**Palm-sized ducted toy quadcopter: product brief**

**Who it is for**
- Beginners and children who fly indoors with an adult nearby.
- Our customers are toy importers and retail chains. They reopen the price every year and return whatever breaks in the first week.

**What it is**
- A ready-to-fly toy quadcopter of the 65 mm class, measured from rotor to rotor across the diagonal, with a duct round each rotor.

**Targets**
- 200,000 a year.
- Fits the retail tray: 90 x 90 x 40 mm at most.
- 30 g at most, ready to fly.
- 0.09 h (5.4 minutes) of hovering on a charge, at 9 W on average.
- Full throttle lifts at least 1.5 times the craft's weight.
- Holds its height when the pilot lets go of the stick.
- Rotor tips can't touch a wall or a hand from the side.
- Flies again after a 1 m fall on to a hard floor.
- The pilot can tell nose from tail in the air, and can see a status lamp from outside.

**Must work with**
- Our 2.4 GHz handset, at 50 m in the open.
- Our USB charging lead: one 3.7 V lithium cell, two-pole plug of 2.0 mm pitch, charged outside the craft.

**Use and service**
- The battery is changed by hand, without tools.
- Propellers and motors can be replaced without soldering.
- Dry rooms, carpet fluff and frequent collisions.

**Cost**
- This is a cheap product. Cost comes before finish and before top performance.

**Who makes it**
- A toy and small-electronics maker with a tool room, plastics moulding, board assembly, metal pressing, printing and packing. Regional suppliers cover motors, batteries, connectors, fasteners, springs, castings, machined parts and converted sheet.

## Design

**What 9 W and 30 g leave to work with**

Hovering at 9 W for 0.09 h takes 0.81 Wh. At 3.7 V that is 219 mAh, so I take a 220 mAh pack of 7 x 17.5 x 28 mm. It weighs 6 g with its plug.

The design mass is 23.5 g, but my tally of the pieces comes nearer to 25 g. I therefore size hover for 25 g, or 6.3 g of lift a rotor. At the 30 g limit, 1.5 times the weight is 45 g, or 11.3 g a rotor.

Flight loads on the structure are small. A 1 m fall carries 0.025 x 9.81 x 1 = 0.245 J. If the craft gives 5 mm, the mean force is 49 N. Falls shape the frame, not thrust.

**Four rotors in a 46 mm square**

A 65 mm diagonal puts the rotors 46 mm apart. The 90 mm tray would allow ducts 44 mm across, and larger rotors need less power. But the board's posts stand 18 mm from the centre, 23.5 mm from the nearest rotor axes. With a 22 mm duct radius and a 1.5 mm post radius, post and duct touch.

I choose 31 mm propellers in ducts 34.4 mm over the lip and 6 mm high. About 0.6 mm is left round the tips, and 11.6 mm between neighbouring ducts.

The tips lie within the duct's height. Further in, the blades rise about 2 mm above the rim, so the duct guards from the side and not from above, nor from below between the struts. Children will reach in there, so a toy-safety laboratory must pass the open ducts before release. Failing that, the frame needs grilles. I have a warning printed on the box and in the leaflet: keep fingers, hair and eyes away from the propellers.

**Brushed motors, straight on the propeller**

Brushless motors would last longer, but four of them need 24 power switches where brushed ones need four. On a cheap toy that decides it, and brush wear is the price. How long the motors last has to be tested.

A 6 x 15 mm coreless motor weighs 1.79 g. A 7 x 20 mm one, scaled by volume, weighs about 3.2 g. Four would add nearly 6 g and break the 30 g limit.

At 15,000 rpm/V the small motor gives 0.64 mN m an ampere.

| | Propeller needs (estimate) | Motor gives |
|---|---|---|
| Hover | 0.33 mN m | 0.4 mN m rated, about 0.6 A drawn |
| Full throttle | 0.68 mN m | 1.1 mN m peak, limited at 1.8 A |

With 3.33 V at its terminals and 1.15 A through 1.1 ohm, the motor turns at (3.33 - 1.27) x 15,000 = 31,000 rpm. That suits the propeller without gears. Thrust and torque both follow speed squared, so full throttle lifts 0.68 / 0.33, about twice the hovering weight. It takes 1.7 times the rated torque, so a heating test must set how long the controller allows it.

Two bronze bushes inside each motor carry the shaft. Diagonal pairs turn the same way, and the difference between the pairs gives yaw.

**A propeller that lets go before its motor**

The propellers are ABS mouldings in two hands, clear in front and black behind, which is meant to show the pilot the nose. The 0.8 mm bore only centres the shaft. Three flats on a 0.72 mm circle, 1.3 mm long, grip it. I estimate 23 N of grip against 30 N for the motor in its holder, so a pull should remove the propeller and leave the motor.

The blades are 0.95 mm thick so that our moulding fills them. Thinner ones would be lighter.

**One moulding between the floor and the rotors**

Separate guards, motor pods and a battery box would each need a tool and an assembly step. At 200,000 a year one injection-moulded frame is better. I use PA6 because it bends further than ABS before it breaks.

Everything is drawn along the rotor axes, with 0.6 degrees of draft on most walls. Only the battery latch lies under the rear bridge, so one slide from the rear is enough.

Each motor sits in a collar, 5.9 mm at its foot, that stretches round the 6 mm can. A strap runs under the motor and is also the landing foot. A stud in it backs the end cap while the propeller is pressed on.

**Cell below, board above**

The board fills the space between the ducts, so the cell can't lie beside it. The 40 mm height allows a stack. With the cell on top, the pilot would take off the canopy for every change. Below, it slides in from the rear.

The bay is 18 mm wide and 7.8 mm high, and takes a pack that has swollen by a tenth. A 1.5 mm foam pad, pressed to 1 mm, pushes the pack against two barbs on a floor tongue. A finger draws the tongue down by its tab.

The FR4 board, 0.8 mm thick, has its corners between the ducts. Three screws and one moulded pin hold it. The pin is at the rear, so that no screw point stands over the cell's way in. A 0.2 mm polyester film covers most of the board's underside above the pack. The power joints stay bare, and the ducts' lower edges keep the pack 4.5 mm below the board there.

**A canopy without screws**

A thermoformed shell would be lighter, but needs trimming and punching, and can't form the grooves inside the skirts. I mould the canopy in transparent red ABS, 1 mm thick, and the board's lamp should show through it. Its skirts spring over two frame pegs. Only the tail clears the frame's rear shelf, so it goes on one way.

**Holding height in its own wash**

In hover each rotor moves air at about sqrt(0.061 / (2 x 1.2 x 0.000755)) = 5.8 m/s. That air carries 20 Pa, which a barometer reads as 1.7 m of height. Open-cell foam over the sensor lets pressure in and keeps the stream off.

**Leads and plugs**

Each motor's two leads climb beside the can, run in a 1 mm channel under the inward arm and plug in under the board. A T-slot at the rear grips the power leads. The battery plug hangs below the tail, where two hands can part it. The antenna is a wire of about 30 mm, close to a quarter wave at 2.4 GHz, laid under the canopy's spine.

All four motors speeding up draw 4 x 1.8 = 7.2 A. The 35C pack allows 7.7 A.

**Building it and mending it**

The board is finished first, with its film and foam. The pad goes into the frame, then the motors, the board and its screws, the motor plugs, the canopy, the propellers and last the cell. To change a motor, take off the propeller, unplug the leads from below, free them from the arm and push the can up.

**Against the brief**

- 65 mm class: met, 65 mm diagonal.
- Size: met, 80.4 x 80.4 x 33 mm in 90 x 90 x 40 mm.
- Mass: met, 23.5 g by design and about 25 g by my tally, against 30 g.
- 9 W and 0.09 h: to be tested. Hover takes 2.4 A, or 8.9 W, and leaves no reserve in the cell. If the pack yields under 0.09 x 2.4 = 0.216 Ah at that current, it and its bay must grow.
- Lift of 1.5 times the weight: about 2 by estimate, to be tested.
- Height hold: to be tested.
- Side guarding: met, tips 1.7 mm inside the lip's outer edge.
- 1 m fall: to be tested.
- Nose from tail: to be tested in flight, with clear propellers in front and black ones behind.
- Lamp seen from outside: to be tested through the red tint.
- Handset at 50 m: to be tested.
- Charging lead: met in voltage and pitch, 3.7 V and 2.0 mm; the polarity must be checked against the lead.
- Battery change without tools: met in layout; the latch's pull is to be tested.
- Repair without soldering: met, propellers press on and motors plug in.
- Dry rooms, carpet fluff and collisions: to be tested, with dried frames, as PA6 is more brittle dry. The motors have no seals; the controller stops all four when one is held for 0.2 s.
- Cost at 200,000 a year: not costed; tools and piece prices have to be worked out.

**Trade-offs, and what stays open**

- The centre of mass lies about 1.5 mm behind the middle by estimate, so the rear rotors lift 1.5 / 23, or 6.5%, above the mean.
- The battery plug is rated for 2 A and carries 2.4 A in hover and 4.6 A at full throttle. The motor plugs are rated for 1 A and carry 1.15 A at full throttle. Their heating needs a test before release, with worn plugs. At about 0.01 ohm a contact when new, the battery plug's two make 0.12 W in hover and 0.42 W at full throttle; at 0.02 ohm when worn, 0.23 W and 0.85 W. Both places need plugs with a higher rating; the buyer must say whether the charging lead can change too.
- Motors and propellers both hold by friction in plastic. Moulding scatter can bring the two grips close together. Both must be pulled at their limits of size before release; if they overlap, the propeller's flats must open.

design.py (build123d, millimetres) builds the pieces and their assembly, and ends with product, the parts list, where each made piece names the folder of its shop programs. Its other words: bodies: what moves as one, the first standing still; joins: how the copies of a body hold; joints: a tree, each at 0 in the pose drawn; cables: drawn only; order: each copy with the way it comes from, and how far; show: about six seconds of the product at work; yearly: how many are made in a year; spec: the ratings, loads, sizes and flows of such a product; drives: what moves each axis; balances: it walks, flies, swims or balances.

FILE: design.py
"""Ghost-65A: a 65 mm ducted toy quadcopter. The nose points to -y."""

import functools
import math

from build123d import *


ROTOR = 23  # half the side of the rotor square
DRAFT = 0.6
ON_BASE = (Align.CENTER, Align.CENTER, Align.MIN)

# Ducts
DUCT_BOTTOM, DUCT_FLARE, PARTING_Z, DUCT_TOP = 16.7, 20.7, 22.2, 22.7
DUCT_BORE_R, DUCT_WALL, LIP_R, LIP_LAND, LIP_ANGLE = 16.1, 0.66, 17.2, 0.45, 10
DUCT_CORE_R = 16.6  # the webs end here, inside the duct's wall

# Motor holders: a collar, and a strap under the motor that is the foot
COLLAR_R, COLLAR_BOTTOM, COLLAR_TOP = 3.75, 14.1, 19.1
HOLDER_BORE, BORE_DRAFT = 5.9, 0.52  # at the collar's foot: the collar, stretched by 1%, holds the 6 mm can with 30 N, and the strap's legs spring apart
LEDGE_Z, LEDGE_R = 4.2, 2.6  # the can stops here
STUD_D = 1.4  # it backs the motor's end cap, under the shaft, against a push on the propeller
FOOT_R, FOOT_WALL, FOOT_FLAT_R = 3.59, 0.8, 0.5
STRAP_TOP_W, STRAP_FOOT_W = 4.2, 3.7
LEAD_IN = 0.3

# Struts, and the inward arm that carries the motor leads
STRUT_W, STRUT_ANGLE, STRUT_BLEND, STRUT_EDGE = 0.8, 120, 1.2, 0.2
ARM_W = 2.25
CHANNEL_W, CHANNEL_TOP = 1, 18.5
SLOT_RADII, SLOT_L, SLOT_W = (6.4, 13.4), 1.8, 0.6
LEAD_HOOK_T = 0.6  # a hook under each slot

# Bridges between the ducts, and the canopy's pegs
WEB_T, WEB_BOTTOM, BRIDGE_OUT = 0.75, 17.8, 20.3
PEG_D, PEG_Z, PEG_TIP, PEG_RAMP = 1.4, 20.2, 22.6, 0.8  # a little short, so that the 1 mm skirt springs over it
PEG_PAD_W, PEG_PAD_OUT, PEG_PAD_BOTTOM = 4, 20.8, 19.3
GATE_BOSS_D, GATE_D, GATE_R = 1.2, 0.8, 20.2  # each bridge is gated beside its post

# Board seat: the 25.5 mm whoop hole pattern, turned 45 degrees
SCREW_R = 25.5 / math.sqrt(2)
POST_D, PILOT_D, LOCATING_PIN_D = 3, 1.1, 1.4
SCREW_ANGLES, PIN_ANGLE = (0, 180, 270), 90  # no screw stands over the cell
RECESS_Z, RECESS_R = 21, 18.5
BOARD_Z, BOARD_T, BOARD_REACH, BOARD_WAIST_R, BOARD_CORNER, NOTCH_W = 21.2, 0.8, 19.35, 18.7, 0.6, 1.6
SCREW_D, SCREW_L, SCREW_HEAD_D, SCREW_HEAD_H, SCREW_POINT = 1.4, 4, 2.7, 1.16, 1.1

# Cell, and the tray that it slides into from the rear, under the ducts
CELL_W, CELL_L, CELL_H, CELL_EDGE, CELL_FRONT = 17.5, 28, 7, 0.5, -11  # a 7 x 17 x 26 pouch with its protection board and wrap
BAY_H, BAY_PLAY = 7.8, 0.25  # a cell that has swollen by a tenth still goes in
RAIL_T, RAIL_BOTTOM, FLOOR_T, TRAY_EDGE = 1, 18, 1.2, 0.6
FLOOR_FRONT, FLOOR_REAR, TRAY_REAR, MOUTH_FLARE = -2.5, 9.5, 11, 0.7
STOP_BOTTOM, STOP_RAKE = 11.5, 3.5  # the front wall ends above the floor
ROOF_L, ROOF_RAMP, RAMP_ANGLE = 4.5, 4.3, 30  # a roof holds the cell's nose down
LATCH_W, LATCH_T, LATCH_ROOT, LATCH_SLIT = 10, 1.6, 6.5, 1  # a tongue of the floor: it holds 20 N, and 3 N on its tab bends it clear
BARB_W, BARB_H, BARB_LAND = 2, 1.6, 0.6  # two barbs stand behind the cell, twice as high as it can lift
TAB_L, TAB_DROP = 3.5, 1.5  # a finger draws the latch down by its tab
FILM_W, FILM_L, FILM_T, FILM_CORNER = 16, 24, 0.2, 2
PAD_W, PAD_H, PAD_T, PAD_FITTED, PAD_CORNER = 10, 4, 1.5, 1, 1  # foam on the front wall: it keeps the cell against the barbs
CELL_Z, CELL_REAR, STOP_Y = DUCT_BOTTOM - BAY_H, CELL_FRONT + CELL_L, CELL_FRONT - PAD_FITTED
RAIL_IN, TRAY_BOTTOM = CELL_W / 2 + BAY_PLAY, CELL_Z - FLOOR_T

# Coreless motor 615, from the can's lower end
CAN_D, CAN_L, CAN_WALL, CAN_EDGE = 6, 15, 0.3, 0.3
SHAFT_D, SHAFT_START, SHAFT_OUT = 0.8, 1, 5
SLEEVE_D, SLEEVE_START, BUSH_D, BUSH_L, BUSH_BORE = 2, 4.5, 1.5, 1.2, 0.83
MAGNET_D, MAGNET_L = 4, 9.5
WINDING_D, WINDING_BORE, WINDING_START, WINDING_L = 5.1, 4.3, 3.2, 10.4
COMMUTATOR_D, COMMUTATOR_START, DISC_T = 1.4, 1.4, 0.8
CAP_L, CAP_BORE, CAP_FLOOR, CAP_BOSS_D, CAP_BOSS_END_D, CAP_BOSS_L = 2.8, 4.2, 0.9, 5, 3.8, 1.2
BRUSH_W, BRUSH_T, BRUSH_Z = 0.6, 0.15, 1.8

# Propellers, from the hub's lower face
PROP_Z, PROP_R, BLADES = 19.7, 15.5, 4
PROP_ANGLES = {-1: 0, 1: -5}
HUB_R, HUB_SHOULDER, HUB_H, HUB_TIP_R, DOME_R = 3.1, 5, 8.3, 0.7, 3.5
HUB_WALL, HUB_BOSS_R, HUB_POCKET_H = 0.9, 1.3, 5.6
HUB_BORE, HUB_GRIP_D, HUB_GRIP_L = 0.8, 0.72, 1.3  # the bore only centres the 0.8 mm motor shaft; three flats at its top, gauged to 0.04 either way, grip it
HUB_BORE_DEPTH = LEDGE_Z + CAN_L + SHAFT_OUT - PROP_Z  # the shaft's end stops the hub clear of the can
TIP_HOLE_D, TIP_HOLE_DEPTH = 0.7, 1.8
BLADE_T, BLADE_EDGE_T, BLADE_CAMBER = 0.95, 0.9, 0.05  # the least that ABS fills
BLADE_ROWS = [  # along the blade; leading edge y, z; trailing edge y, z
    (1.6, -2.0, 4.5, 2.2, 0.5),
    (4.0, -3.1, 4.9, 1.75, 0.6),
    (6.4, -3.9, 5.0, 1.4, 0.7),
    (8.7, -3.95, 4.5, 1.2, 0.85),
    (11.1, -3.55, 3.7, 1.0, 1.0),
    (13.4, -3.0, 3.05, 0.75, 1.15),
    (15.8, -2.25, 2.5, 0.45, 1.35),
]

# Plugs and leads
SOCKET_X, SOCKET_Y = 13.2, 2.9  # the pins of the motor sockets under the board
PICO_PITCH, PICO_W, PICO_L, PICO_H, PICO_WALL, PICO_FLOOR = 1.25, 3.2, 4.25, 4.2, 0.4, 1.2  # Molex PicoBlade 53047, two poles
PICO_PIN_D, PICO_HOLE_D, PICO_PIN_L, PICO_PIN_OFF, PICO_PLUG_L = 0.35, 0.5, 2.3, 0.45, 4
PH_PITCH, PH_W, PH_H, PH_L, PH_WALL, PH_DEPTH, PH_PLUG_L = 2, 5.9, 4.4, 8, 0.5, 4.2, 6.8  # JST PH, two poles
PH_MOUTH, CELL_LEAD_X = (2.5, 27.3, 5.2), 4.5  # the power plug and its socket hang on their leads under the tail, where two hands part them
PLUG_PLAY, PLUG_GRIP, KEY_W = 0.03, 0.04, 1
MOTOR_LEAD_D, POWER_LEAD_D, POWER_BEND, ANTENNA_D = 0.45, 1.1, 4, 0.5
POWER_PAD_X, POWER_PAD_Y, POWER_HOLE_D = 3, 15.2, 1
COMB_OUT, COMB_T, GRIP_X, GRIP_Y, GRIP_W, GRIP_MOUTH = 23.6, 1.6, 1.8, 22, 0.9, 1.3  # a T-slot in a shelf on the rear bridge pinches the power leads
ANTENNA_AT, ANTENNA_HOLE_D = (-3.1, -15.6), 0.6
BAROMETER_AT, BAROMETER_SIZE = (0, 7.4), (2.5, 2, 0.95)  # Bosch LGA-8
FOAM_W, FOAM_H, FOAM_CORNER = 4.6, 3.5, 0.6  # open-cell: it keeps the rotors' wash off the barometer

# Canopy
CANOPY_WALL = 1  # what ABS fills everywhere
CANOPY_RIM, CANOPY_HEM, SKIRT_DRAFT, WING_BULGE, BROW = 18, 11, 1.5, 0.019, 0.3
NOTCH_PLAY, PEG_HOLE_D = 0.3, 1.6
GROOVE_W, GROOVE_AT_HOLE, GROOVE_AT_RIM = 2, 21.65, 21.85  # leads each peg to its hole, so that a skirt spreads only 0.9 mm
# Half ribs from nose to tail: crown (y, z), then the spine's shoulder, the crease, the wing's edge
# and the top of the skirt (x, y, z). Ahead of the wing a rib has no crease and no edge.
CANOPY_RIBS = [
    ((-32.4, 13.5), (0.4, -32.4, 13.3), None, None, (0.5, -32.4, 12.0)),
    ((-32.2, 17.5), (1.0, -32.2, 17.2), None, None, (1.1, -32.3, 14.5)),
    ((-31.9, 21.0), (1.9, -31.7, 20.5), None, None, (2.1, -32.1, 17.5)),
    ((-31.1, 24.2), (3.7, -30.4, 23.1), None, None, (4.3, -31.2, 19.0)),
    ((-29.0, 25.9), (4.9, -28.4, 24.4), None, None, (5.4, -28.7, 19.5)),
    ((-26.0, 27.2), (5.2, -26.0, 25.8), None, None, (5.6, -26.0, 20.5)),
    ((-23.0, 28.3), (5.2, -23.0, 26.9), None, None, (5.5, -23.0, 21.5)),
    ((-19.4, 29.5), (5.4, -19.3, 28.0), None, None, (5.9, -19.4, 22.5)),
    ((-15.8, 30.6), (5.5, -15.7, 29.0), None, None, (7.0, -15.9, 23.2)),
    ((-12.3, 31.5), (5.6, -12.2, 29.9), (6.6, -12.0, 27.8), (7.5, -12.1, 26.0), (8.8, -12.7, 23.4)),
    ((-9.2, 32.1), (5.9, -9.2, 30.5), (6.6, -8.8, 27.7), (8.7, -8.3, 27.4), (11.3, -10.0, 23.4)),
    ((-6.7, 32.5), (5.9, -6.7, 30.9), (6.6, -6.5, 28.0), (12.2, -6.2, 27.4), (14.2, -7.8, 23.2)),
    ((-4.6, 32.8), (5.9, -4.6, 31.1), (6.6, -4.5, 28.3), (16.0, -4.9, 26.0), (17.6, -6.3, 22.6)),
    ((-2.8, 32.9), (5.9, -2.8, 31.3), (6.6, -2.8, 28.6), (19.1, -4.6, 24.5), (20.2, -5.7, 21.8)),
    ((-1.2, 33.0), (5.9, -1.2, 31.4), (6.6, -1.2, 28.9), (20.8, -3.7, 23.9), (21.8, -4.5, 21.2)),
    ((0.4, 33.0), (5.9, 0.4, 31.4), (6.6, 0.4, 29.1), (21.4, -1.3, 24.0), (22.3, -1.7, 21.2)),
    ((2.0, 32.9), (5.9, 2.0, 31.3), (6.6, 2.0, 29.3), (21.4, 1.3, 24.0), (22.3, 1.7, 21.2)),
    ((3.6, 32.8), (5.9, 3.6, 31.2), (6.6, 3.6, 29.4), (20.8, 3.7, 23.9), (21.8, 4.5, 21.2)),
    ((5.2, 32.6), (5.9, 5.2, 31.0), (6.6, 5.1, 29.5), (19.1, 4.7, 24.5), (20.2, 5.7, 21.8)),
    ((6.9, 32.3), (5.8, 6.8, 30.7), (6.6, 6.6, 29.6), (16.2, 5.5, 25.8), (17.6, 6.3, 22.6)),
    ((8.8, 32.0), (5.5, 8.5, 30.5), (6.4, 8.2, 29.7), (12.7, 6.9, 27.2), (14.2, 7.8, 23.2)),
    ((11.0, 31.5), (4.6, 10.6, 30.6), (5.6, 10.3, 30.1), (9.6, 9.0, 28.4), (11.3, 10.0, 23.4)),
    ((13.5, 30.9), (3.6, 13.1, 30.3), (4.3, 12.9, 30.0), (7.3, 12.0, 28.7), (8.8, 12.7, 23.4)),
    ((16.3, 30.1), (2.6, 16.1, 29.8), (3.1, 16.0, 29.6), (6.0, 15.6, 28.5), (7.0, 15.9, 23.2)),
    ((19.5, 29.1), (2.2, 19.4, 28.9), (2.7, 19.4, 28.8), (5.4, 19.3, 27.8), (5.9, 19.4, 23.0)),
    ((23.0, 27.8), (2.1, 23.0, 27.6), (2.6, 23.0, 27.5), (5.3, 23.0, 26.6), (5.5, 23.0, 22.0)),
    ((26.0, 26.7), (2.1, 26.0, 26.5), (2.6, 26.0, 26.4), (5.4, 26.0, 25.4), (5.7, 26.0, 21.0)),
    ((28.5, 25.7), (2.1, 28.5, 25.5), (2.6, 28.5, 25.4), (5.3, 28.2, 24.5), (5.7, 28.4, 20.5)),
    ((30.5, 24.8), (1.6, 30.4, 24.7), (2.0, 30.3, 24.6), (4.0, 29.8, 24.0), (4.4, 30.4, 20.0)),
    ((30.9, 21.5), (0.8, 30.9, 21.4), (1.0, 30.9, 21.4), (2.0, 30.8, 21.1), (2.2, 31.1, 18.0)),
    ((31.2, 17.5), (0.4, 31.2, 17.5), (0.5, 31.2, 17.4), (1.0, 31.2, 17.2), (1.1, 31.3, 14.5)),
    ((31.4, 13.5), (0.1, 31.4, 13.5), (0.2, 31.4, 13.5), (0.4, 31.4, 13.3), (0.5, 31.4, 12.0)),
]

# Each rotor: its place in x and y, and its spin from above (1: anticlockwise)
ROTORS = {"front left": (1, -1, -1), "front right": (-1, -1, 1), "rear right": (-1, 1, -1), "rear left": (1, 1, 1)}


def rotor_square():
    return GridLocations(2 * ROTOR, 2 * ROTOR, 2, 2)


def pod(sx, sy):
    """A rotor's axis on the floor, with x along its inward arm."""
    return Location((sx * ROTOR, sy * ROTOR, 0), (0, 0, math.degrees(math.atan2(-sy, -sx))))


def post_top(angle):
    return Rot(0, 0, angle) * Pos(SCREW_R, 0, BOARD_Z)


def lean(height, angle=DRAFT):
    return height * math.tan(math.radians(angle))


def motor_room():
    """A holder's bore, its ledge and the hollow of its foot, round the stud."""
    mouth, end = (HOLDER_BORE / 2 + lean(z - COLLAR_BOTTOM, BORE_DRAFT) for z in (COLLAR_TOP - LEAD_IN, LEDGE_Z))
    stud_top = LEDGE_Z - CAP_BOSS_L
    with BuildPart() as room:
        with BuildSketch(Plane.XZ):
            with BuildLine():
                Polyline((0, FOOT_WALL), (0, COLLAR_TOP), (mouth + LEAD_IN * 2 / 3, COLLAR_TOP), (mouth, COLLAR_TOP - LEAD_IN), (end, LEDGE_Z), (LEDGE_R, LEDGE_Z), (LEDGE_R, FOOT_WALL + LEDGE_R))
                RadiusArc((LEDGE_R, FOOT_WALL + LEDGE_R), (0, FOOT_WALL), LEDGE_R)
            make_face()
            Polygon((0, 0), (STUD_D / 2 + lean(stud_top, 3), 0), (STUD_D / 2, stud_top), (0, stud_top), align=None, mode=Mode.SUBTRACT)
        revolve()
    return room.part


def holder_windows():
    """The two windows that leave a strap of a holder's lower part."""
    with BuildPart() as windows:
        with BuildSketch(Plane.XZ):
            Polygon((STRAP_FOOT_W / 2, 0), (CAN_D, 0), (CAN_D, COLLAR_BOTTOM), (STRAP_TOP_W / 2, COLLAR_BOTTOM), align=None)
            mirror(about=Plane.YZ)
        extrude(amount=CAN_D, both=True)
    return windows.part


def lead_channel():
    """The groove under an inward arm, out through the duct's wall."""
    with BuildPart() as channel:
        with Locations((COLLAR_R, 0, DUCT_BOTTOM)):
            Box(LIP_R - COLLAR_R, CHANNEL_W, CHANNEL_TOP - DUCT_BOTTOM, align=(Align.MIN, Align.CENTER, Align.MIN))
    return channel.part


def slot_places(side, z):
    return Locations(*[(r, side * (CHANNEL_W - SLOT_W) / 2, z) for r in SLOT_RADII])


def duct_pod(side):
    """One duct with its struts and motor holder. The arm's slots lie toward side."""
    with BuildPart() as holder:
        with BuildSketch(Plane.XZ):
            with BuildLine():
                Polyline((FOOT_FLAT_R, 0), (0, 0), (0, DUCT_BOTTOM), (COLLAR_R, DUCT_BOTTOM), (FOOT_R, FOOT_R))
                RadiusArc((FOOT_R, FOOT_R), (FOOT_FLAT_R, 0), FOOT_R)
            make_face()
        revolve()
        add(holder_windows(), mode=Mode.SUBTRACT)

    with BuildPart() as unit:
        with BuildSketch(Plane.XY.offset(DUCT_BOTTOM)) as spider:
            Circle(COLLAR_R)
            for angle, width in ((0, ARM_W), (STRUT_ANGLE, STRUT_W), (-STRUT_ANGLE, STRUT_W)):
                Rectangle(DUCT_CORE_R, width, rotation=angle, align=(Align.MIN, Align.CENTER))
            fillet([v for v in spider.vertices() if v.Y and math.hypot(v.X, v.Y) < CAN_D], STRUT_BLEND)
        extrude(amount=COLLAR_TOP - DUCT_BOTTOM)
        draft(unit.faces().sort_by(Axis.Z)[1:-1], Plane.XY.offset(DUCT_BOTTOM), DRAFT)
        fillet(unit.edges().group_by(Axis.Z)[-1], STRUT_EDGE)
        add(holder.part)
        add(motor_room(), mode=Mode.SUBTRACT)

        rise = lean(DUCT_FLARE - DUCT_BOTTOM)
        inner, outer = DUCT_BORE_R + rise, DUCT_BORE_R + DUCT_WALL + rise
        with BuildSketch(Plane.XZ):
            with BuildLine():
                Polyline((inner, DUCT_FLARE), (DUCT_BORE_R, DUCT_BOTTOM), (DUCT_BORE_R + DUCT_WALL, DUCT_BOTTOM), (outer, DUCT_FLARE))
                Spline((outer, DUCT_FLARE), (LIP_R, PARTING_Z), tangents=((lean(1), 1), (lean(1, LIP_ANGLE), 1)))
                TangentArc((LIP_R, PARTING_Z), (LIP_R - LIP_LAND / 3, DUCT_TOP), tangent=(-lean(1), 1))
                Line((LIP_R - LIP_LAND / 3, DUCT_TOP), (LIP_R - LIP_LAND, DUCT_TOP))
                TangentArc((inner, DUCT_FLARE), (LIP_R - LIP_LAND, DUCT_TOP), tangent=(lean(1), 1))
            make_face()
        revolve()

        add(lead_channel(), mode=Mode.SUBTRACT)
        with slot_places(side, DUCT_BOTTOM):
            Box(SLOT_L, SLOT_W, COLLAR_TOP, align=ON_BASE, mode=Mode.SUBTRACT)
            Box(SLOT_L, SLOT_W, LEAD_HOOK_T, align=ON_BASE)
    return unit.part


def board_recess():
    """The room for the board, sunk into the webs."""
    with BuildPart() as recess:
        with BuildSketch(Plane.XY.offset(RECESS_Z)):
            Rectangle(2 * (BRIDGE_OUT - WEB_T), 2 * (BRIDGE_OUT - WEB_T))
            with rotor_square():
                Circle(RECESS_R, mode=Mode.SUBTRACT)
        extrude(amount=PARTING_Z - RECESS_Z)
    return recess.part


def roof_line():
    """The underside of the tray's roof, from inside the front wall to the end of its lead-in, as (y, z)."""
    knee = Vector(STOP_Y + ROOF_L, DUCT_BOTTOM)
    return [Vector(STOP_Y - WEB_T / 2, DUCT_BOTTOM), knee, knee + Vector(ROOF_RAMP, lean(ROOF_RAMP, RAMP_ANGLE))]


def latch_line():
    """The latch's top, from its root to the end of its tab, as (y, z)."""
    knee = Vector(CELL_REAR + BARB_LAND + BARB_H / lean(1, RAMP_ANGLE), CELL_Z)
    return [Vector(LATCH_ROOT, CELL_Z), knee, knee + Vector(TAB_L, -TAB_DROP)]


def cell_tray():
    """Two walls, a floor with the latch, and a front wall with a short roof. Floor and roof don't overlap in plan."""
    roof, latch = roof_line(), latch_line()
    front, from_front = STOP_Y - WEB_T, (Align.CENTER, Align.MIN)
    with BuildPart() as tray:
        with BuildSketch(Plane.XY.offset(TRAY_BOTTOM)):
            with Locations((0, front)):
                Rectangle(2 * (RAIL_IN + RAIL_T), TRAY_REAR - front, align=from_front)
        extrude(amount=PARTING_Z - TRAY_BOTTOM, taper=-DRAFT)
        chamfer(tray.edges().group_by(Axis.Z)[0].filter_by(Axis.Y), TRAY_EDGE)
        with BuildSketch(Plane.XY.offset(CELL_Z)):  # the bay
            with Locations((0, STOP_Y)):
                Rectangle(2 * RAIL_IN, CELL_L, align=from_front)
        extrude(amount=PARTING_Z - CELL_Z, taper=-DRAFT, mode=Mode.SUBTRACT)

        wall_in = RAIL_IN + lean(BAY_H)
        with BuildSketch(Plane.XY.offset(DUCT_BOTTOM)):  # open from below, ahead of the floor
            with Locations((0, STOP_Y - lean(BAY_H))):
                Rectangle(2 * wall_in, FLOOR_FRONT - STOP_Y, align=from_front)
        extrude(amount=-DUCT_BOTTOM, taper=-DRAFT, mode=Mode.SUBTRACT)
        with BuildSketch(Plane.XY.offset(RAIL_BOTTOM)):  # the flared mouth
            flare, reach = MOUTH_FLARE / (TRAY_REAR - FLOOR_REAR), 2 * (TRAY_REAR - FLOOR_REAR)
            Polygon((0, FLOOR_REAR), (RAIL_IN, FLOOR_REAR), (RAIL_IN + flare * reach, FLOOR_REAR + reach), (0, FLOOR_REAR + reach), align=None)
            mirror(about=Plane.YZ)
        extrude(amount=-RAIL_BOTTOM, taper=-DRAFT, mode=Mode.SUBTRACT)
        with BuildSketch(Plane.YZ):  # the front wall's raked lower edge, and the floor's lead-in
            Polygon((front - WEB_T, STOP_BOTTOM), (front - WEB_T, 0), (STOP_Y + STOP_RAKE, 0), (STOP_Y + STOP_RAKE, TRAY_BOTTOM), (STOP_Y - WEB_T / 3, STOP_BOTTOM), align=None)
        extrude(amount=CELL_W, both=True, mode=Mode.SUBTRACT)
        with BuildSketch(Plane.YZ):
            Polygon((FLOOR_REAR - FLOOR_T, CELL_Z), (FLOOR_REAR, CELL_Z - FLOOR_T / 2), (FLOOR_REAR, CELL_Z), align=None)
        extrude(amount=RAIL_IN, both=True, mode=Mode.SUBTRACT)

        with BuildSketch(Plane.YZ):
            Polygon(*roof, *(point + Vector(0, WEB_T) for point in roof[::-1]), align=None)
        extrude(amount=RAIL_IN + RAIL_T / 2, both=True)

        with Locations((0, LATCH_ROOT, 0)):
            Box(LATCH_W + 2 * LATCH_SLIT, CELL_L, CELL_Z, align=(Align.CENTER, Align.MIN, Align.MIN), mode=Mode.SUBTRACT)
        with BuildSketch(Plane.YZ):
            top = [Vector(FLOOR_FRONT, CELL_Z), *latch[1:]]
            Polygon(*(point - Vector(0, LATCH_T) for point in top), *top[::-1], align=None)
        extrude(amount=LATCH_W / 2, both=True)
        with BuildSketch(Plane.YZ.offset(LATCH_W / 2), Plane.YZ.offset(BARB_W - LATCH_W / 2)):
            Polygon((CELL_REAR, CELL_Z), latch[1], (CELL_REAR + BARB_LAND, CELL_Z + BARB_H), (CELL_REAR, CELL_Z + BARB_H), align=None)
        extrude(amount=-BARB_W)
    return tray.part


def canopy_peg():
    """A pad on the bridge at +x and its peg, whose ramp spreads the canopy's skirt."""
    with BuildPart() as peg:
        with BuildSketch(Plane.YZ.offset(BRIDGE_OUT)):
            with Locations((0, PEG_Z)):
                Circle(PEG_D / 2)
        extrude(amount=PEG_TIP - BRIDGE_OUT)
        with BuildSketch(Plane.XZ):
            Polygon((PEG_TIP, PEG_Z), (PEG_TIP, PEG_Z + PEG_D), (PEG_TIP - 2 * PEG_RAMP, PEG_Z + PEG_D), align=None)
        extrude(amount=PEG_D, both=True, mode=Mode.SUBTRACT)
        with Locations((PEG_PAD_OUT, 0, PEG_PAD_BOTTOM)):
            Box(PEG_PAD_OUT - BRIDGE_OUT + WEB_T / 2, PEG_PAD_W, PARTING_Z - PEG_PAD_BOTTOM, align=(Align.MAX, Align.CENTER, Align.MIN))
    return peg.part


def lead_slot():
    """The power leads' strain relief: each goes in at the mouth and is pushed sideways into its pinch."""
    with BuildPart() as slot:
        with BuildSketch(Plane.XY.offset(PARTING_Z)):
            with Locations((0, GRIP_Y)):
                SlotOverall(2 * GRIP_X + POWER_LEAD_D + GRIP_W / 2, GRIP_W)
                Rectangle(GRIP_MOUTH, COMB_OUT - GRIP_Y, align=(Align.CENTER, Align.MIN))
        extrude(amount=-COMB_T)
    return slot.part


def frame_middle():
    """Bridges, tray, board posts, pegs and the leads' shelf: all that lies between the ducts."""
    tray, peg, slot, recess = cell_tray(), canopy_peg(), lead_slot(), board_recess()
    with BuildPart() as middle:
        with BuildSketch(Plane.XY.offset(PARTING_Z)):  # four bridges
            with PolarLocations(BRIDGE_OUT - WEB_T / 2, 4):
                Rectangle(WEB_T, ROTOR)
        extrude(amount=WEB_BOTTOM - PARTING_Z, taper=DRAFT)
        with BuildSketch(Plane.XY.offset(PARTING_Z)):  # the shelf
            with Locations((0, COMB_OUT)):
                Rectangle(ROTOR, COMB_OUT - BRIDGE_OUT + WEB_T / 2, align=(Align.CENTER, Align.MAX))
        extrude(amount=-COMB_T)
        add(slot, mode=Mode.SUBTRACT)
        with BuildSketch(Plane.XZ):  # the rails carry the tray's walls on into the ducts
            low, high = (lean(z - CELL_Z) for z in (RAIL_BOTTOM, PARTING_Z))
            outside = RAIL_IN + RAIL_T + lean(FLOOR_T)
            Polygon((RAIL_IN + low, RAIL_BOTTOM), (outside + low, RAIL_BOTTOM), (outside + high, PARTING_Z), (RAIL_IN + high, PARTING_Z), align=None)
            mirror(about=Plane.YZ)
        extrude(amount=SCREW_R, both=True)
        add(tray)
        with rotor_square():
            Cylinder(DUCT_CORE_R, DUCT_TOP, align=ON_BASE, mode=Mode.SUBTRACT)
        add(recess, mode=Mode.SUBTRACT)

        with BuildSketch(Plane.XY.offset(BOARD_Z)):  # board posts, each joined to its bridge
            with PolarLocations(SCREW_R, 4):
                Circle(POST_D / 2)
                Rectangle(BRIDGE_OUT - WEB_T / 2 - SCREW_R, POST_D, align=(Align.MIN, Align.CENTER))
        extrude(amount=WEB_BOTTOM - BOARD_Z, taper=DRAFT)
        with Locations(*map(post_top, SCREW_ANGLES)):
            CounterSinkHole(PILOT_D / 2, PILOT_D / 2 + LEAD_IN / 2, counter_sink_angle=60)
        with Locations(post_top(PIN_ANGLE)):
            Cone(LOCATING_PIN_D / 2, LOCATING_PIN_D / 2 - LEAD_IN / 3, BOARD_T, align=ON_BASE)

        with Locations((0, 0, PARTING_Z)):  # gate bosses
            with PolarLocations(GATE_R, 4):
                Cone(GATE_BOSS_D / 2, GATE_D / 2, DUCT_TOP - PARTING_Z, align=ON_BASE)
                Cylinder(GATE_BOSS_D / 2, PARTING_Z - PEG_PAD_BOTTOM, align=(Align.CENTER, Align.CENTER, Align.MAX))
        with PolarLocations(0, 2):
            add(peg)
    return middle.part


@functools.cache
def make_frame():
    middle, pods = frame_middle(), {side: duct_pod(side) for side in (1, -1)}
    with BuildPart() as frame:
        add(middle)
        for sx, sy, _ in ROTORS.values():
            add(pod(sx, sy) * pods[-sx])
    return frame.part


def canopy_rib(row, outward, crisp):
    """The corner points of one rib, from hem to hem. Outside, the spine's shoulder is a crisp edge."""
    crown, shoulder, knee = Vector(0, *row[0]), Vector(row[1]), Vector(row[4])
    crease, edge = (Vector(p) if p else shoulder + (knee - shoulder) * t for p, t in zip(row[2:4], (0.5, 0.8)))
    fall, span = shoulder - crown, edge - crease
    roof = [crown + Vector(fall.X * t, fall.Y * sag, fall.Z * sag) for t, sag in ((0.3, 0), (0.65, 0.35))]
    steps = (min(0.2, 0.5 / span.length), 0.4, 1 - min(0.42, 2.6 / span.length))
    wing = [crease + span * t + Vector(0, 0, WING_BULGE * span.X**2 * t * (1 - t)) for t in steps]
    hem = knee + (outward * lean(1, SKIRT_DRAFT) - Vector(0, 0, 1)) * (knee.Z - CANOPY_HEM)
    brow = [shoulder + (roof[-1] - shoulder) * BROW, shoulder, shoulder + (crease - shoulder) * BROW] if crisp else [shoulder]
    half = [*roof, *brow, shoulder + (crease - shoulder) * 0.8, crease, *wing, edge, edge + (knee - edge) * 0.45, knee, hem]
    return [Vector(-p.X, p.Y, p.Z) for p in half[::-1]] + half


def rounded(points):
    """A line of points with each corner cut off."""
    cut = [a + (b - a) * t for a, b in zip(points, points[1:]) for t in (0.25, 0.75)]
    return [points[0], *cut[1:-1], points[-1]]


def rounded_along(ribs):
    return list(zip(*map(rounded, zip(*ribs))))


def sunk(ribs, wall):
    """The same ribs, one wall further in."""
    last = len(ribs) - 1

    def at(i, j):
        return ribs[min(max(i, 0), last)][min(max(j, 0), len(ribs[0]) - 1)]

    def normal(i, j, reach):
        across = max(1, min(reach, j, len(ribs[0]) - 1 - j))
        return (at(i + reach, j) - at(i - reach, j)).cross(at(i, j + across) - at(i, j - across)).normalized()

    def inward(i, j):
        if i in (0, last):
            return Vector(0, -1 if i else 1)
        way = (normal(i, j, 2) + normal(i, j, 3)).normalized()
        return way / max(way.dot(normal(i, j, 1)), 0.8)

    return [[p + inward(i, j) * wall for j, p in enumerate(rib)] for i, rib in enumerate(ribs)]


@functools.cache
def canopy_body(wall=0):
    """The canopy as a solid that reaches down to its hem; with a wall, the room inside."""
    plan = [Vector(row[4][:2]) for row in CANOPY_RIBS]
    outward = [Vector(1, 0), *((b - a).cross(Vector(0, 0, 1)).normalized() for a, b in zip(plan, plan[2:])), Vector(1, 0)]
    ribs = rounded_along([rounded(canopy_rib(row, way, not wall)) for row, way in zip(CANOPY_RIBS, outward)])
    ribs = rounded_along(sunk(ribs, wall) if wall else ribs)
    spans = len(ribs[0]) - 2
    knots = [0, 0, *range(spans + 1), spans, spans]
    return Solid.make_loft([Wire([Edge.make_bspline(rib, knots, 2), Edge.make_line(rib[-1], rib[0])]) for rib in ribs])


def under_canopy():
    """All that lies under the canopy's rim, which steps up over the bridges. Only the tail clears the shelf, so the canopy goes on one way."""
    with BuildPart() as under:
        Box(4 * ROTOR, 4 * ROTOR, CANOPY_RIM, align=ON_BASE)
        with BuildSketch(Plane.XY.offset(PARTING_Z)):
            with Locations((0, (COMB_OUT - BRIDGE_OUT) / 2)):
                Rectangle(2 * (BRIDGE_OUT + NOTCH_PLAY), BRIDGE_OUT + COMB_OUT + 2 * NOTCH_PLAY)
        extrude(amount=CANOPY_RIM - PARTING_Z, taper=-3)
    return under.part


def peg_hole():
    with BuildPart() as hole:
        with BuildSketch(Plane.YZ.offset(PEG_PAD_OUT)):
            with Locations(Location((0, PEG_Z), 90)):
                Circle(PEG_HOLE_D / 2)
        extrude(amount=ROTOR)
    return hole.part


def peg_groove():
    with BuildPart() as groove:
        with BuildSketch(Plane.XZ):
            Polygon((PEG_PAD_OUT, CANOPY_RIM), (GROOVE_AT_RIM, CANOPY_RIM), (GROOVE_AT_HOLE, PEG_Z), (PEG_PAD_OUT, PEG_Z), align=None)
        extrude(amount=GROOVE_W / 2, both=True)
    return groove.part


@functools.cache
def make_canopy():
    under, hole, groove = under_canopy(), peg_hole(), peg_groove()
    with BuildPart() as canopy:
        add(canopy_body())
        add(under, mode=Mode.SUBTRACT)
        add(canopy_body(CANOPY_WALL), mode=Mode.SUBTRACT)
        with PolarLocations(0, 2):
            add(hole, mode=Mode.SUBTRACT)
            add(groove, mode=Mode.SUBTRACT)
    return canopy.part


def camber_line(row):
    """The centres of a blade section's two round edges, and its middle, as (y, z)."""
    lead, trail = Vector(*row[1:3]), Vector(*row[3:5])
    chord = trail - lead
    inset = chord * (BLADE_EDGE_T / 3 / chord.X)
    return lead + inset, (lead + trail) / 2 + Vector(-chord.Y, chord.X) * BLADE_CAMBER, trail - inset


def blade():
    with BuildPart() as one:
        for row in BLADE_ROWS:
            lead, middle, trail = camber_line(row)
            chord = (trail - lead).normalized()
            across = Vector(-chord.Y, chord.X)
            thick, edge, tip = across * BLADE_T / 2, across * BLADE_EDGE_T / 2, chord * BLADE_EDGE_T / 2
            with BuildSketch(Plane.YZ.offset(row[0])):
                with BuildLine():
                    ThreePointArc(lead + edge, middle + thick, trail + edge)
                    ThreePointArc(trail + edge, trail + tip, trail - edge)
                    ThreePointArc(trail - edge, middle - thick, lead - edge)
                    ThreePointArc(lead - edge, lead - tip, lead + edge)
                make_face()
        loft()
        Cylinder(PROP_R, 2 * HUB_H, mode=Mode.INTERSECT)
    return one.part


def hub_room():
    """The ring that is cored out of a hub from below, the shaft's bore with its lead-in, and the hole in the tip."""
    taper, bore, grip = lean(HUB_POCKET_H, 1), HUB_BORE / 2, HUB_BORE_DEPTH - HUB_GRIP_L
    with BuildPart() as room:
        with BuildSketch(Plane.XZ):
            inner, outer = (HUB_BOSS_R + taper, HUB_POCKET_H), (HUB_R - HUB_WALL - taper, HUB_POCKET_H)
            with BuildLine():
                Polyline(inner, (HUB_BOSS_R, 0), (HUB_R - HUB_WALL, 0), outer)
                SagittaArc(inner, outer, HUB_WALL / 3)
            make_face()
            Polygon((0, 0), (bore + LEAD_IN / 2, 0), (bore, LEAD_IN), (bore, grip), (HUB_GRIP_D / 2 - LEAD_IN / 10, grip + LEAD_IN), (0, grip + LEAD_IN), align=None)
        revolve()
        with BuildSketch(Plane.XY.offset(grip)):
            Circle(bore)
            RegularPolygon(HUB_GRIP_D / 2, 3, major_radius=False, mode=Mode.INTERSECT)
        extrude(amount=HUB_GRIP_L)
        with Locations((0, 0, HUB_H - TIP_HOLE_DEPTH)):
            Cylinder(TIP_HOLE_D / 2, TIP_HOLE_DEPTH, align=ON_BASE)
    return room.part


@functools.cache
def make_propeller_cw():
    one, room = blade(), hub_room()
    with BuildPart() as propeller:
        with BuildSketch(Plane.XZ):
            with BuildLine():
                Polyline((HUB_TIP_R, HUB_H), (0, HUB_H), (0, 0), (HUB_R, 0), (HUB_R, HUB_SHOULDER))
                RadiusArc((HUB_TIP_R, HUB_H), (HUB_R, HUB_SHOULDER), DOME_R + HUB_TIP_R)
            make_face()
        revolve()
        with PolarLocations(0, BLADES):
            add(one)
        add(room, mode=Mode.SUBTRACT)
    return propeller.part


def make_propeller_ccw():
    clockwise = make_propeller_cw()
    with BuildPart() as propeller:
        add(clockwise)
        mirror(about=Plane.XZ, mode=Mode.REPLACE)
    return propeller.part


def make_flight_board():
    with BuildPart() as board:
        with BuildSketch() as outline:
            Rectangle(2 * BOARD_REACH, 2 * BOARD_REACH)
            with rotor_square():
                Circle(BOARD_WAIST_R, mode=Mode.SUBTRACT)
            fillet(outline.vertices(), BOARD_CORNER)
            with PolarLocations(SCREW_R + NOTCH_W, 4):
                SlotCenterToCenter(2 * NOTCH_W, NOTCH_W, mode=Mode.SUBTRACT)
        extrude(amount=BOARD_T)
        with GridLocations(2 * SOCKET_X, 2 * SOCKET_Y, 2, 2):
            with GridLocations(0, PICO_PITCH, 1, 2):
                Hole(PICO_HOLE_D / 2)
        with Locations((POWER_PAD_X, POWER_PAD_Y), (-POWER_PAD_X, POWER_PAD_Y)):
            Hole(POWER_HOLE_D / 2)
        with Locations(ANTENNA_AT):
            Hole(ANTENNA_HOLE_D / 2)
    return board.part


def make_insulating_film():
    with BuildPart() as film:
        with BuildSketch():
            RectangleRounded(FILM_W, FILM_L, FILM_CORNER)
        extrude(amount=FILM_T)
    return film.part


def make_cell_pad():
    with BuildPart() as pad:
        with BuildSketch():
            RectangleRounded(PAD_W, PAD_H, PAD_CORNER)
        extrude(amount=PAD_T)
    return pad.part


def make_barometer():
    with BuildPart() as sensor:
        Box(*BAROMETER_SIZE, align=ON_BASE)
    return sensor.part


def make_barometer_foam():
    with BuildPart() as foam:
        with BuildSketch():
            RectangleRounded(FOAM_W, FOAM_W, FOAM_CORNER)
        extrude(amount=FOAM_H)
    return foam.part


def ring(outer, bore, length, start=0):
    with BuildPart() as part:
        with BuildSketch(Plane.XY.offset(start)):
            Circle(outer / 2)
            Circle(bore / 2, mode=Mode.SUBTRACT)
        extrude(amount=length)
    return part.part


def make_motor_can():
    """The steel shell, with the sleeve that carries the magnet and both bushes."""
    with BuildPart() as can:
        Cylinder(CAN_D / 2, CAN_L, align=ON_BASE)
        fillet(can.edges().sort_by(Axis.Z)[-1], CAN_EDGE)
        Cylinder(CAN_D / 2 - CAN_WALL, CAN_L - CAN_WALL, align=ON_BASE, mode=Mode.SUBTRACT)
        with Locations((0, 0, SLEEVE_START)):
            Cylinder(SLEEVE_D / 2, CAN_L - SLEEVE_START, align=ON_BASE)
        Hole(BUSH_D / 2)
    return can.part


def make_motor_magnet():
    return ring(MAGNET_D, SLEEVE_D, MAGNET_L, SLEEVE_START)


def make_motor_bush():
    return ring(BUSH_D, BUSH_BORE, BUSH_L)


def make_motor_winding():
    return ring(WINDING_D, WINDING_BORE, WINDING_L, WINDING_START)


def make_motor_shaft():
    """The shaft with its commutator and the disc that carries the winding."""
    with BuildPart() as shaft:
        for d, start, end in ((SHAFT_D, SHAFT_START, CAN_L + SHAFT_OUT), (COMMUTATOR_D, COMMUTATOR_START, WINDING_START), (WINDING_BORE, WINDING_START, WINDING_START + DISC_T)):
            with Locations((0, 0, start)):
                Cylinder(d / 2, end - start, align=ON_BASE)
        chamfer(shaft.edges().sort_by(Axis.Z)[-1], SHAFT_D / 8)
    return shaft.part


def make_motor_cap():
    """The end cap with its two brushes."""
    with BuildPart() as cap:
        Cylinder(CAN_D / 2 - CAN_WALL, CAP_L, align=ON_BASE)
        with Locations((0, 0, -CAP_BOSS_L)):
            Cone(CAP_BOSS_END_D / 2, CAP_BOSS_D / 2, CAP_BOSS_L, align=ON_BASE)
        with Locations((0, 0, CAP_FLOOR)):
            Cylinder(CAP_BORE / 2, CAP_L, align=ON_BASE, mode=Mode.SUBTRACT)
        with Locations((0, 0, BRUSH_Z)):
            with PolarLocations((COMMUTATOR_D + BRUSH_T) / 2, 2):
                Box(BRUSH_T, CAP_BORE, BRUSH_W, align=ON_BASE)
    return cap.part


def make_motor_socket():
    """It hangs under the board, with its pins up through it and a keyway in one wall."""
    hanging = (Align.CENTER, Align.CENTER, Align.MAX)
    with BuildPart() as socket:
        Box(PICO_W, PICO_L, PICO_H, align=hanging)
        with Locations((0, 0, -PICO_FLOOR)):
            Box(PICO_W - 2 * PICO_WALL, PICO_L - 2 * PICO_WALL, PICO_H, align=hanging, mode=Mode.SUBTRACT)
            Box(PICO_W, KEY_W, PICO_H, align=(Align.MIN, Align.CENTER, Align.MAX), mode=Mode.SUBTRACT)
        with Locations((-PICO_PIN_OFF, 0)):
            with GridLocations(0, PICO_PITCH, 1, 2):
                Cylinder(PICO_PIN_D / 2, PICO_PIN_L, align=ON_BASE)
    return socket.part


def make_motor_plug():
    with BuildPart() as plug:
        Box(PICO_W - 2 * PICO_WALL, PICO_L - 2 * PICO_WALL + PLUG_GRIP, PICO_PLUG_L, align=(Align.CENTER, Align.CENTER, Align.MAX))
        Box(PICO_W / 2, KEY_W - 2 * PLUG_PLAY, PICO_PLUG_L, align=(Align.MIN, Align.CENTER, Align.MAX))
    return plug.part


def make_cell():
    """The wrapped pack; its protection board lies across the rear end, where the lead leaves."""
    with BuildPart() as cell:
        Box(CELL_W, CELL_L, CELL_H, align=(Align.CENTER, Align.MIN, Align.MIN))
        fillet(cell.edges(), CELL_EDGE)
    return cell.part


def make_power_socket():
    """The craft's half. Its mouth lies at the origin and faces +y; one wall has a keyway."""
    from_mouth = (Align.CENTER, Align.MAX, Align.CENTER)
    with BuildPart() as socket:
        Box(PH_W, PH_L, PH_H, align=from_mouth)
        Box(PH_W - 2 * PH_WALL, PH_DEPTH, PH_H - 2 * PH_WALL, align=from_mouth, mode=Mode.SUBTRACT)
        Box(KEY_W, PH_DEPTH, PH_H, align=(Align.CENTER, Align.MAX, Align.MAX), mode=Mode.SUBTRACT)
    return socket.part


def make_cell_plug():
    """The cell's half, whose live contacts lie hidden."""
    with BuildPart() as plug:
        Box(PH_W - 2 * PH_WALL + PLUG_GRIP, PH_PLUG_L, PH_H - 2 * PH_WALL, align=(Align.CENTER, Align.MIN, Align.CENTER))
        Box(KEY_W - 2 * PLUG_PLAY, PH_PLUG_L, PH_H / 2, align=(Align.CENTER, Align.MIN, Align.MAX))
        with Locations((0, PH_PLUG_L, 0)):  # finger grip
            Box(PH_W, KEY_W, PH_H, align=(Align.CENTER, Align.MAX, Align.CENTER))
    return plug.part


def make_board_screw():
    with BuildPart() as screw:
        Cylinder(SCREW_HEAD_D / 2, SCREW_HEAD_H, align=ON_BASE)
        fillet(screw.edges().sort_by(Axis.Z)[-1], SCREW_HEAD_H / 2)
        with BuildSketch(Plane.XZ):
            Polygon((0, 0), (0, -SCREW_L), (SCREW_D / 9, -SCREW_L), (SCREW_D / 2, SCREW_POINT - SCREW_L), (SCREW_D / 2, 0), align=None)
        revolve()
        with Locations((0, 0, SCREW_HEAD_H)):  # cross recess
            with PolarLocations(0, 2, angular_range=180):
                Box(SCREW_D, SCREW_D / 4, SCREW_HEAD_H, mode=Mode.SUBTRACT)
    return screw.part


def lead(d, colour, points):
    return {"d": d, "finish": f"{colour} plastic", "through": [["frame", list(at), list(way)] for at, way in points]}


def motor_lead(sx, sy, side, colour):
    """From the end cap, up beside the can, under the arm, along the tray and into the plug."""
    place, off, r = pod(sx, sy), side * (MOTOR_LEAD_D / 2 + 0.01), MOTOR_LEAD_D / 2
    under_cap, in_arm = LEDGE_Z - CAP_BOSS_L / 2, (DUCT_BOTTOM + LEAD_HOOK_T + CHANNEL_TOP) / 2
    on_can, on_collar, bend = CAN_D / 2 + 2 * r, COLLAR_R + 2 * r, 4 * MOTOR_LEAD_D
    out, up = (1, 0, 0), (0, 0, 1)
    in_pod = [((CAP_BOSS_END_D / 2 + r, off, under_cap), (1, 0, 0.3)), ((on_can, off, under_cap + bend), up), ((on_can, off, COLLAR_BOTTOM - 2 * bend), up),
              ((on_collar, off, COLLAR_BOTTOM), up), ((on_collar, off, in_arm - bend), up), ((on_collar + bend, off, in_arm), out), ((DUCT_CORE_R, off, in_arm), out)]
    points = [((place * Pos(at)).position, Vector(way).rotate(Axis.Z, place.orientation.Z)) for at, way in in_pod]
    mouth = Vector(sx * SOCKET_X, sy * SOCKET_Y - sx * side * PICO_PITCH / 2, BOARD_Z - PICO_FLOOR - PICO_PLUG_L)
    by_tray = Vector(sx * (RAIL_IN + RAIL_T + 3 * r) + sy * off, points[-1][0].Y - sy * bend, in_arm - r)
    dip = Vector(sx * (SOCKET_X - 1) + sy * off * 1.5, mouth.Y + sy * bend, mouth.Z - bend)
    return lead(MOTOR_LEAD_D, colour, [*points, (by_tray, (0, -sy, -0.3)), (dip, (sx * 0.5, -sy, 0)), (mouth, up)])


def power_lead(side, colour):
    """From the board, over the bridge, down through the shelf and round into the socket."""
    bend, top = POWER_BEND, BOARD_Z + BOARD_T
    end = (POWER_PAIR * Pos(side * PH_PITCH / 2, -PH_L)).position
    return lead(POWER_LEAD_D, colour, [((side * POWER_PAD_X, POWER_PAD_Y, top), (0, 0, 1)),
                                       ((side * (POWER_PAD_X + GRIP_X) / 2, (POWER_PAD_Y + GRIP_Y) / 2, top + (GRIP_Y - POWER_PAD_Y) / 2), (-side * 0.3, 1, 0)),
                                       ((side * GRIP_X, GRIP_Y, top), (0, 0, -1)), ((side * GRIP_X, GRIP_Y, PARTING_Z - COMB_T), (0, 0, -1)),
                                       ((end.X, end.Y - bend / 2, end.Z + 2 * bend), (-1, 0.5, -0.4)), (end + Vector(-bend, 0, bend), (0, 0, -1)), (end, (1, 0, 0))])


def cell_lead(side, colour):
    """The pack's own lead, from its rear end round into its plug."""
    bend = POWER_BEND
    start = Vector(CELL_LEAD_X + side * PH_PITCH / 2, CELL_REAR, CELL_Z + CELL_H * 2 / 3)
    end = (POWER_PAIR * Pos(side * PH_PITCH / 2, PH_PLUG_L - PH_DEPTH)).position
    return lead(POWER_LEAD_D, colour, [(start, (0, 1, 0)), (end + Vector(bend, -bend / 2, bend), (0.1, 0.7, -1)), (end, (-1, 0, 0))])


def antenna():
    """A quarter wave for 2.4 GHz, laid back under the spine."""
    (x, y), top = ANTENNA_AT, BOARD_Z + BOARD_T
    return lead(ANTENNA_D, "black", [((x, y, top), (0, 0, 1)), ((x / 2, y + 6, top + 7), (0, 1, 0.2)), ((x / 2, y + 25, top + 7), (0, 1, -0.2))])

POWER_PAIR = Location(PH_MOUTH, (0, 0, -90))
MOTORS = [pod(sx, sy) * Pos(0, 0, LEDGE_Z) for sx, sy, _ in ROTORS.values()]
HUBS = {name: pod(sx, sy) * Location((0, 0, PROP_Z), (0, 0, PROP_ANGLES[way])) for name, (sx, sy, way) in ROTORS.items()}
SOCKETS = [Location((sx * (SOCKET_X + PICO_PIN_OFF), sy * SOCKET_Y, BOARD_Z), (0, 0, 90 - 90 * sx)) for sx, sy, _ in ROTORS.values()]
SCREWS = [post_top(angle) * Pos(0, 0, BOARD_T) for angle in SCREW_ANGLES]

if __name__ == "__main__":
    clockwise, anticlockwise = make_propeller_cw(), make_propeller_ccw()
    can, magnet, bush, cap = make_motor_can(), make_motor_magnet(), make_motor_bush(), make_motor_cap()
    shaft, winding = make_motor_shaft(), make_motor_winding()
    socket, plug, screw = make_motor_socket(), make_motor_plug(), make_board_screw()
    assembly = Compound(children=[
        Location() * make_frame(),  # Frame-1
        Location() * make_canopy(),  # Canopy-1
        HUBS["front left"] * clockwise,  # Front propeller CW-1
        HUBS["front right"] * anticlockwise,  # Front propeller CCW-1
        HUBS["rear right"] * clockwise,  # Rear propeller CW-1
        HUBS["rear left"] * anticlockwise,  # Rear propeller CCW-1
        *[place * can for place in MOTORS],  # Motor can
        *[place * magnet for place in MOTORS],  # Motor magnet
        *[place * Pos(0, 0, z) * bush for place in MOTORS for z in (SLEEVE_START, CAN_L - BUSH_L)],  # Motor bush
        *[place * cap for place in MOTORS],  # Motor cap
        *[place * shaft for place in MOTORS],  # Motor shaft
        *[place * winding for place in MOTORS],  # Motor winding
        Location((0, 0, BOARD_Z)) * make_flight_board(),  # Flight board-1
        Location((0, 0, BOARD_Z - FILM_T)) * make_insulating_film(),  # Insulating film-1
        Location((0, STOP_Y - lean(CELL_H * 2 / 3), CELL_Z + CELL_H * 2 / 3), (-90, 0, 0)) * make_cell_pad(),  # Cell pad-1
        Location((*BAROMETER_AT, BOARD_Z + BOARD_T)) * make_barometer(),  # Barometer-1
        Location((*BAROMETER_AT, BOARD_Z + BOARD_T)) * make_barometer_foam(),  # Barometer foam-1
        *[place * screw for place in SCREWS],  # Board screw
        *[place * socket for place in SOCKETS],  # Motor socket
        *[place * Pos(0, 0, -PICO_FLOOR) * plug for place in SOCKETS],  # Motor plug
        Location((0, CELL_FRONT, CELL_Z)) * make_cell(),  # Cell-1
        POWER_PAIR * Pos(0, -PH_DEPTH) * make_cell_plug(),  # Cell plug-1
        POWER_PAIR * make_power_socket(),  # Power socket-1
    ])

MOTOR = "coreless DC motor 615, 3.7 V, 15000 rpm/V, 1.1 ohm, 0.8 mm shaft"  # two of each hand, told apart by their leads; one name
CELL = "LiPo pack 701726, 3.7 V 220 mAh 35C, with protection circuit, lead and JST PHR-2 plug"
PROPELLERS = ["Front propeller CW-1", "Front propeller CCW-1", "Rear propeller CW-1", "Rear propeller CCW-1"]
NUMBERS = range(1, 5)
UP, DOWN, REAR = [0, 0, 1], [0, 0, -1], [0, 1, 0]
LEAD_COLOURS = {-1: ("red", "blue"), 1: ("white", "black")}


def motor_parts(n):
    return [f"Motor {part}-{n}" for part in ("can", "magnet", "cap", "shaft", "winding")] + [f"Motor bush-{2 * n - 1}", f"Motor bush-{2 * n}"]


def spin(left, right, clockwise, seconds):
    turns = {name: (left if sx > 0 else right) + clockwise * (way < 0) for name, (sx, _, way) in ROTORS.items()}
    return {"move": {name: 360 * n for name, n in turns.items()}, "seconds": seconds, "steady": True}


product = {
    "name": "Ghost-65A ducted toy quadcopter",
    "yearly": 200000,
    "pieces": {
        "Frame": {"folder": "frame", "material": "PA6", "finish": "#2a2a2c plastic"},
        "Canopy": {"folder": "canopy", "material": "ABS", "finish": "#74121a plastic"},  # transparent ABS with a deep red tint
        "Front propeller CW": {"folder": "propeller_cw", "material": "ABS", "finish": "clear"},  # the canopy's transparent grade, without its tint
        "Front propeller CCW": {"folder": "propeller_ccw", "material": "ABS", "finish": "clear"},
        "Rear propeller CW": {"folder": "propeller_cw", "material": "ABS", "finish": "#2a2a2c plastic"},
        "Rear propeller CCW": {"folder": "propeller_ccw", "material": "ABS", "finish": "#2a2a2c plastic"},
        "Flight board": {"folder": "flight_board", "material": "FR4", "finish": "black plastic"},
        "Insulating film": {"folder": "insulating_film", "material": "PET", "finish": "clear"},
        "Cell pad": {"folder": "cell_pad", "material": "foam", "finish": "black foam"},
        "Barometer foam": {"folder": "barometer_foam", "material": "foam", "finish": "black foam"},
        "Motor can": {"bought": MOTOR, "material": "steel", "finish": "nickel", "grams": 0.72},
        "Motor magnet": {"bought": MOTOR, "material": "steel", "finish": "steel", "grams": 0.66},
        "Motor bush": {"bought": MOTOR, "material": "bronze", "finish": "bronze", "grams": 0.01},
        "Motor cap": {"bought": MOTOR, "material": "PA6", "finish": "black plastic", "grams": 0.07},
        "Motor shaft": {"bought": MOTOR, "material": "steel", "finish": "steel", "grams": 0.1},
        "Motor winding": {"bought": MOTOR, "material": "copper", "finish": "copper", "grams": 0.22},
        "Barometer": {"bought": "BMP280 pressure sensor", "finish": "steel", "grams": 0.01},
        "Motor socket": {"bought": "PicoBlade 53047-0210 header, 1.25 mm", "material": "PA6", "finish": "white plastic", "grams": 0.05},
        "Motor plug": {"bought": "PicoBlade 51021-0200 plug, 1.25 mm", "material": "PA6", "finish": "white plastic", "grams": 0.04},
        "Cell": {"bought": CELL, "finish": "aluminium", "grams": 5.85},
        "Cell plug": {"bought": CELL, "material": "PA6", "finish": "white plastic", "grams": 0.15},
        "Power socket": {"bought": "PH 2.0 in-line socket, solid pins", "material": "PA6", "finish": "white plastic", "grams": 0.2},
        "Board screw": {"bought": "TAPPING 1.4x4"},
    },
    "bodies": {"frame": ["Frame-1"], **{f"{name} rotor": [f"Motor shaft-{n}", f"Motor winding-{n}", propeller] for n, name, propeller in zip(NUMBERS, ROTORS, PROPELLERS)}},
    "joins": [
        ["Canopy-1", "Frame-1", "snap"],
        ["Cell-1", "Frame-1", "snap"],
        ["Cell plug-1", "Power socket-1", "press"],  # both kinds of plug hold by their contacts and a small detent
        ["Insulating film-1", "Flight board-1", "glue"],
        ["Barometer-1", "Flight board-1", "solder"],
        ["Barometer foam-1", "Flight board-1", "glue"],  # by a ring of adhesive round the barometer, clear of its port
        ["Cell pad-1", "Frame-1", "glue"],
        *[[f"Motor can-{n}", "Frame-1", "press"] for n in NUMBERS],
        *[[propeller, f"Motor shaft-{n}", "press"] for n, propeller in zip(NUMBERS, PROPELLERS)],
        *[[f"Motor socket-{n}", "Flight board-1", "solder"] for n in NUMBERS],
        *[[f"Motor plug-{n}", f"Motor socket-{n}", "press"] for n in NUMBERS],
    ],
    "joints": [{"name": name, "type": "hinge", "on": "frame", "moves": f"{name} rotor", "at": [sx * ROTOR, sy * ROTOR, PROP_Z], "axis": [0, 0, way]} for name, (sx, sy, way) in ROTORS.items()],
    # 0.64 mN m an ampere. Hover: 0.33 mN m, 0.6 A. Full throttle: 0.68 mN m, 1.15 A, 31,000 rpm, twice the craft's weight in thrust.
    # The peak is for speeding up, at 1.8 A; the speed, 50,000 rpm, is the motor's without load on a part-spent cell.
    "drives": [{"joint": name, "by": [f"Motor can-{n}", f"Motor shaft-{n}"], "rated": 0.0004, "peak": 0.0011, "speed": 300000, "brake": False} for n, name in zip(NUMBERS, ROTORS)],
    "balances": True,
    # VBAT: the cell, 3.7 V, 7.7 A allowed; 2.4 A at most in hover, 4.6 A at full throttle, 7.2 A for the 30 ms that all four take to speed up.
    # It comes by the cell's lead and plug, the power socket and the 24 AWG power lead to J1. Pulling the plug stops everything.
    # The cell's own circuit cuts a short or a deep discharge; it is charged outside the craft.
    # +2V8: regulator U5 from VBAT, 40 mA, steady down to 2.9 V, for controller U1, inertial sensor U2, barometer U3 (both on I2C), radio U4 (on SPI) and the red LED.
    # Motors: front left Q1, R11 and J2, front right Q2, R12 and J3, rear right Q3, R13 and J4, rear left Q4, R14 and J5; each a 5 A low-side switch, a shunt and a 32 AWG pair.
    # U1 reads the shunts in every PWM pulse: it holds each motor to 1.8 A, and stops all four when one stays there for 0.2 s, as a blocked rotor does.
    # The plugs are those of all craft of this class, PH 2.0 and PicoBlade. They run above their catalogue's steady 2 A and 1 A, for five minutes, in the rotors' wash.
    # Antenna: from U4 at J6. There is no brake, encoder or stop button; gate pull-downs hold the motors off in reset, and a lost link stops them.
    "cables": [
        *[motor_lead(sx, sy, side, colour) for sx, sy, way in ROTORS.values() for side, colour in zip((1, -1), LEAD_COLOURS[way])],
        power_lead(1, "red"),
        power_lead(-1, "black"),
        cell_lead(1, "red"),
        cell_lead(-1, "black"),
        antenna(),
    ],
    "order": [
        {"group": "board", "steps": [
            {"put": ["Flight board-1"]},
            {"put": ["Barometer-1"], "from": UP, "travel": 5},
            {"put": [f"Motor socket-{n}" for n in NUMBERS], "from": DOWN, "travel": 5},
            {"put": ["Insulating film-1"], "from": DOWN, "travel": 8},
            {"put": ["Barometer foam-1"], "from": UP, "travel": 8},
        ]},
        {"put": ["Frame-1"]},
        {"put": ["Cell pad-1"], "path": [[0, 3, 0], [0, 0, -18]]},
        *[{"put": motor_parts(n), "from": UP, "travel": 25} for n in NUMBERS],
        {"put": ["@board"], "from": UP, "travel": 12},
        {"put": ["Board screw-1", "Board screw-2", "Board screw-3"], "from": UP, "travel": 10},
        {"put": [f"Motor plug-{n}" for n in NUMBERS], "from": DOWN, "travel": 22},  # each comes on its motor's leads, fed down the bore and out of the inner window
        {"put": ["Canopy-1"], "from": UP, "travel": 15},
        {"put": PROPELLERS, "from": UP, "travel": 15},
        {"put": ["Cell-1", "Cell plug-1"], "from": REAR, "travel": 55},
        {"put": ["Power socket-1"], "from": [-1, 0, 0], "travel": 10},  # it comes with the board, on the power lead
    ],
    "show": [{"light": True, "seconds": 0.5}, spin(1, 1, 0, 1), spin(5, 5, 0, 1.5), spin(8, 7, 0, 1), spin(10, 9, 1, 1), spin(11, 10, 1, 1)],
    "spec": {"size": [80, 80, 34], "grams": 23.5, "volts": 3.7, "watts": 9, "run_hours": 0.09},
}
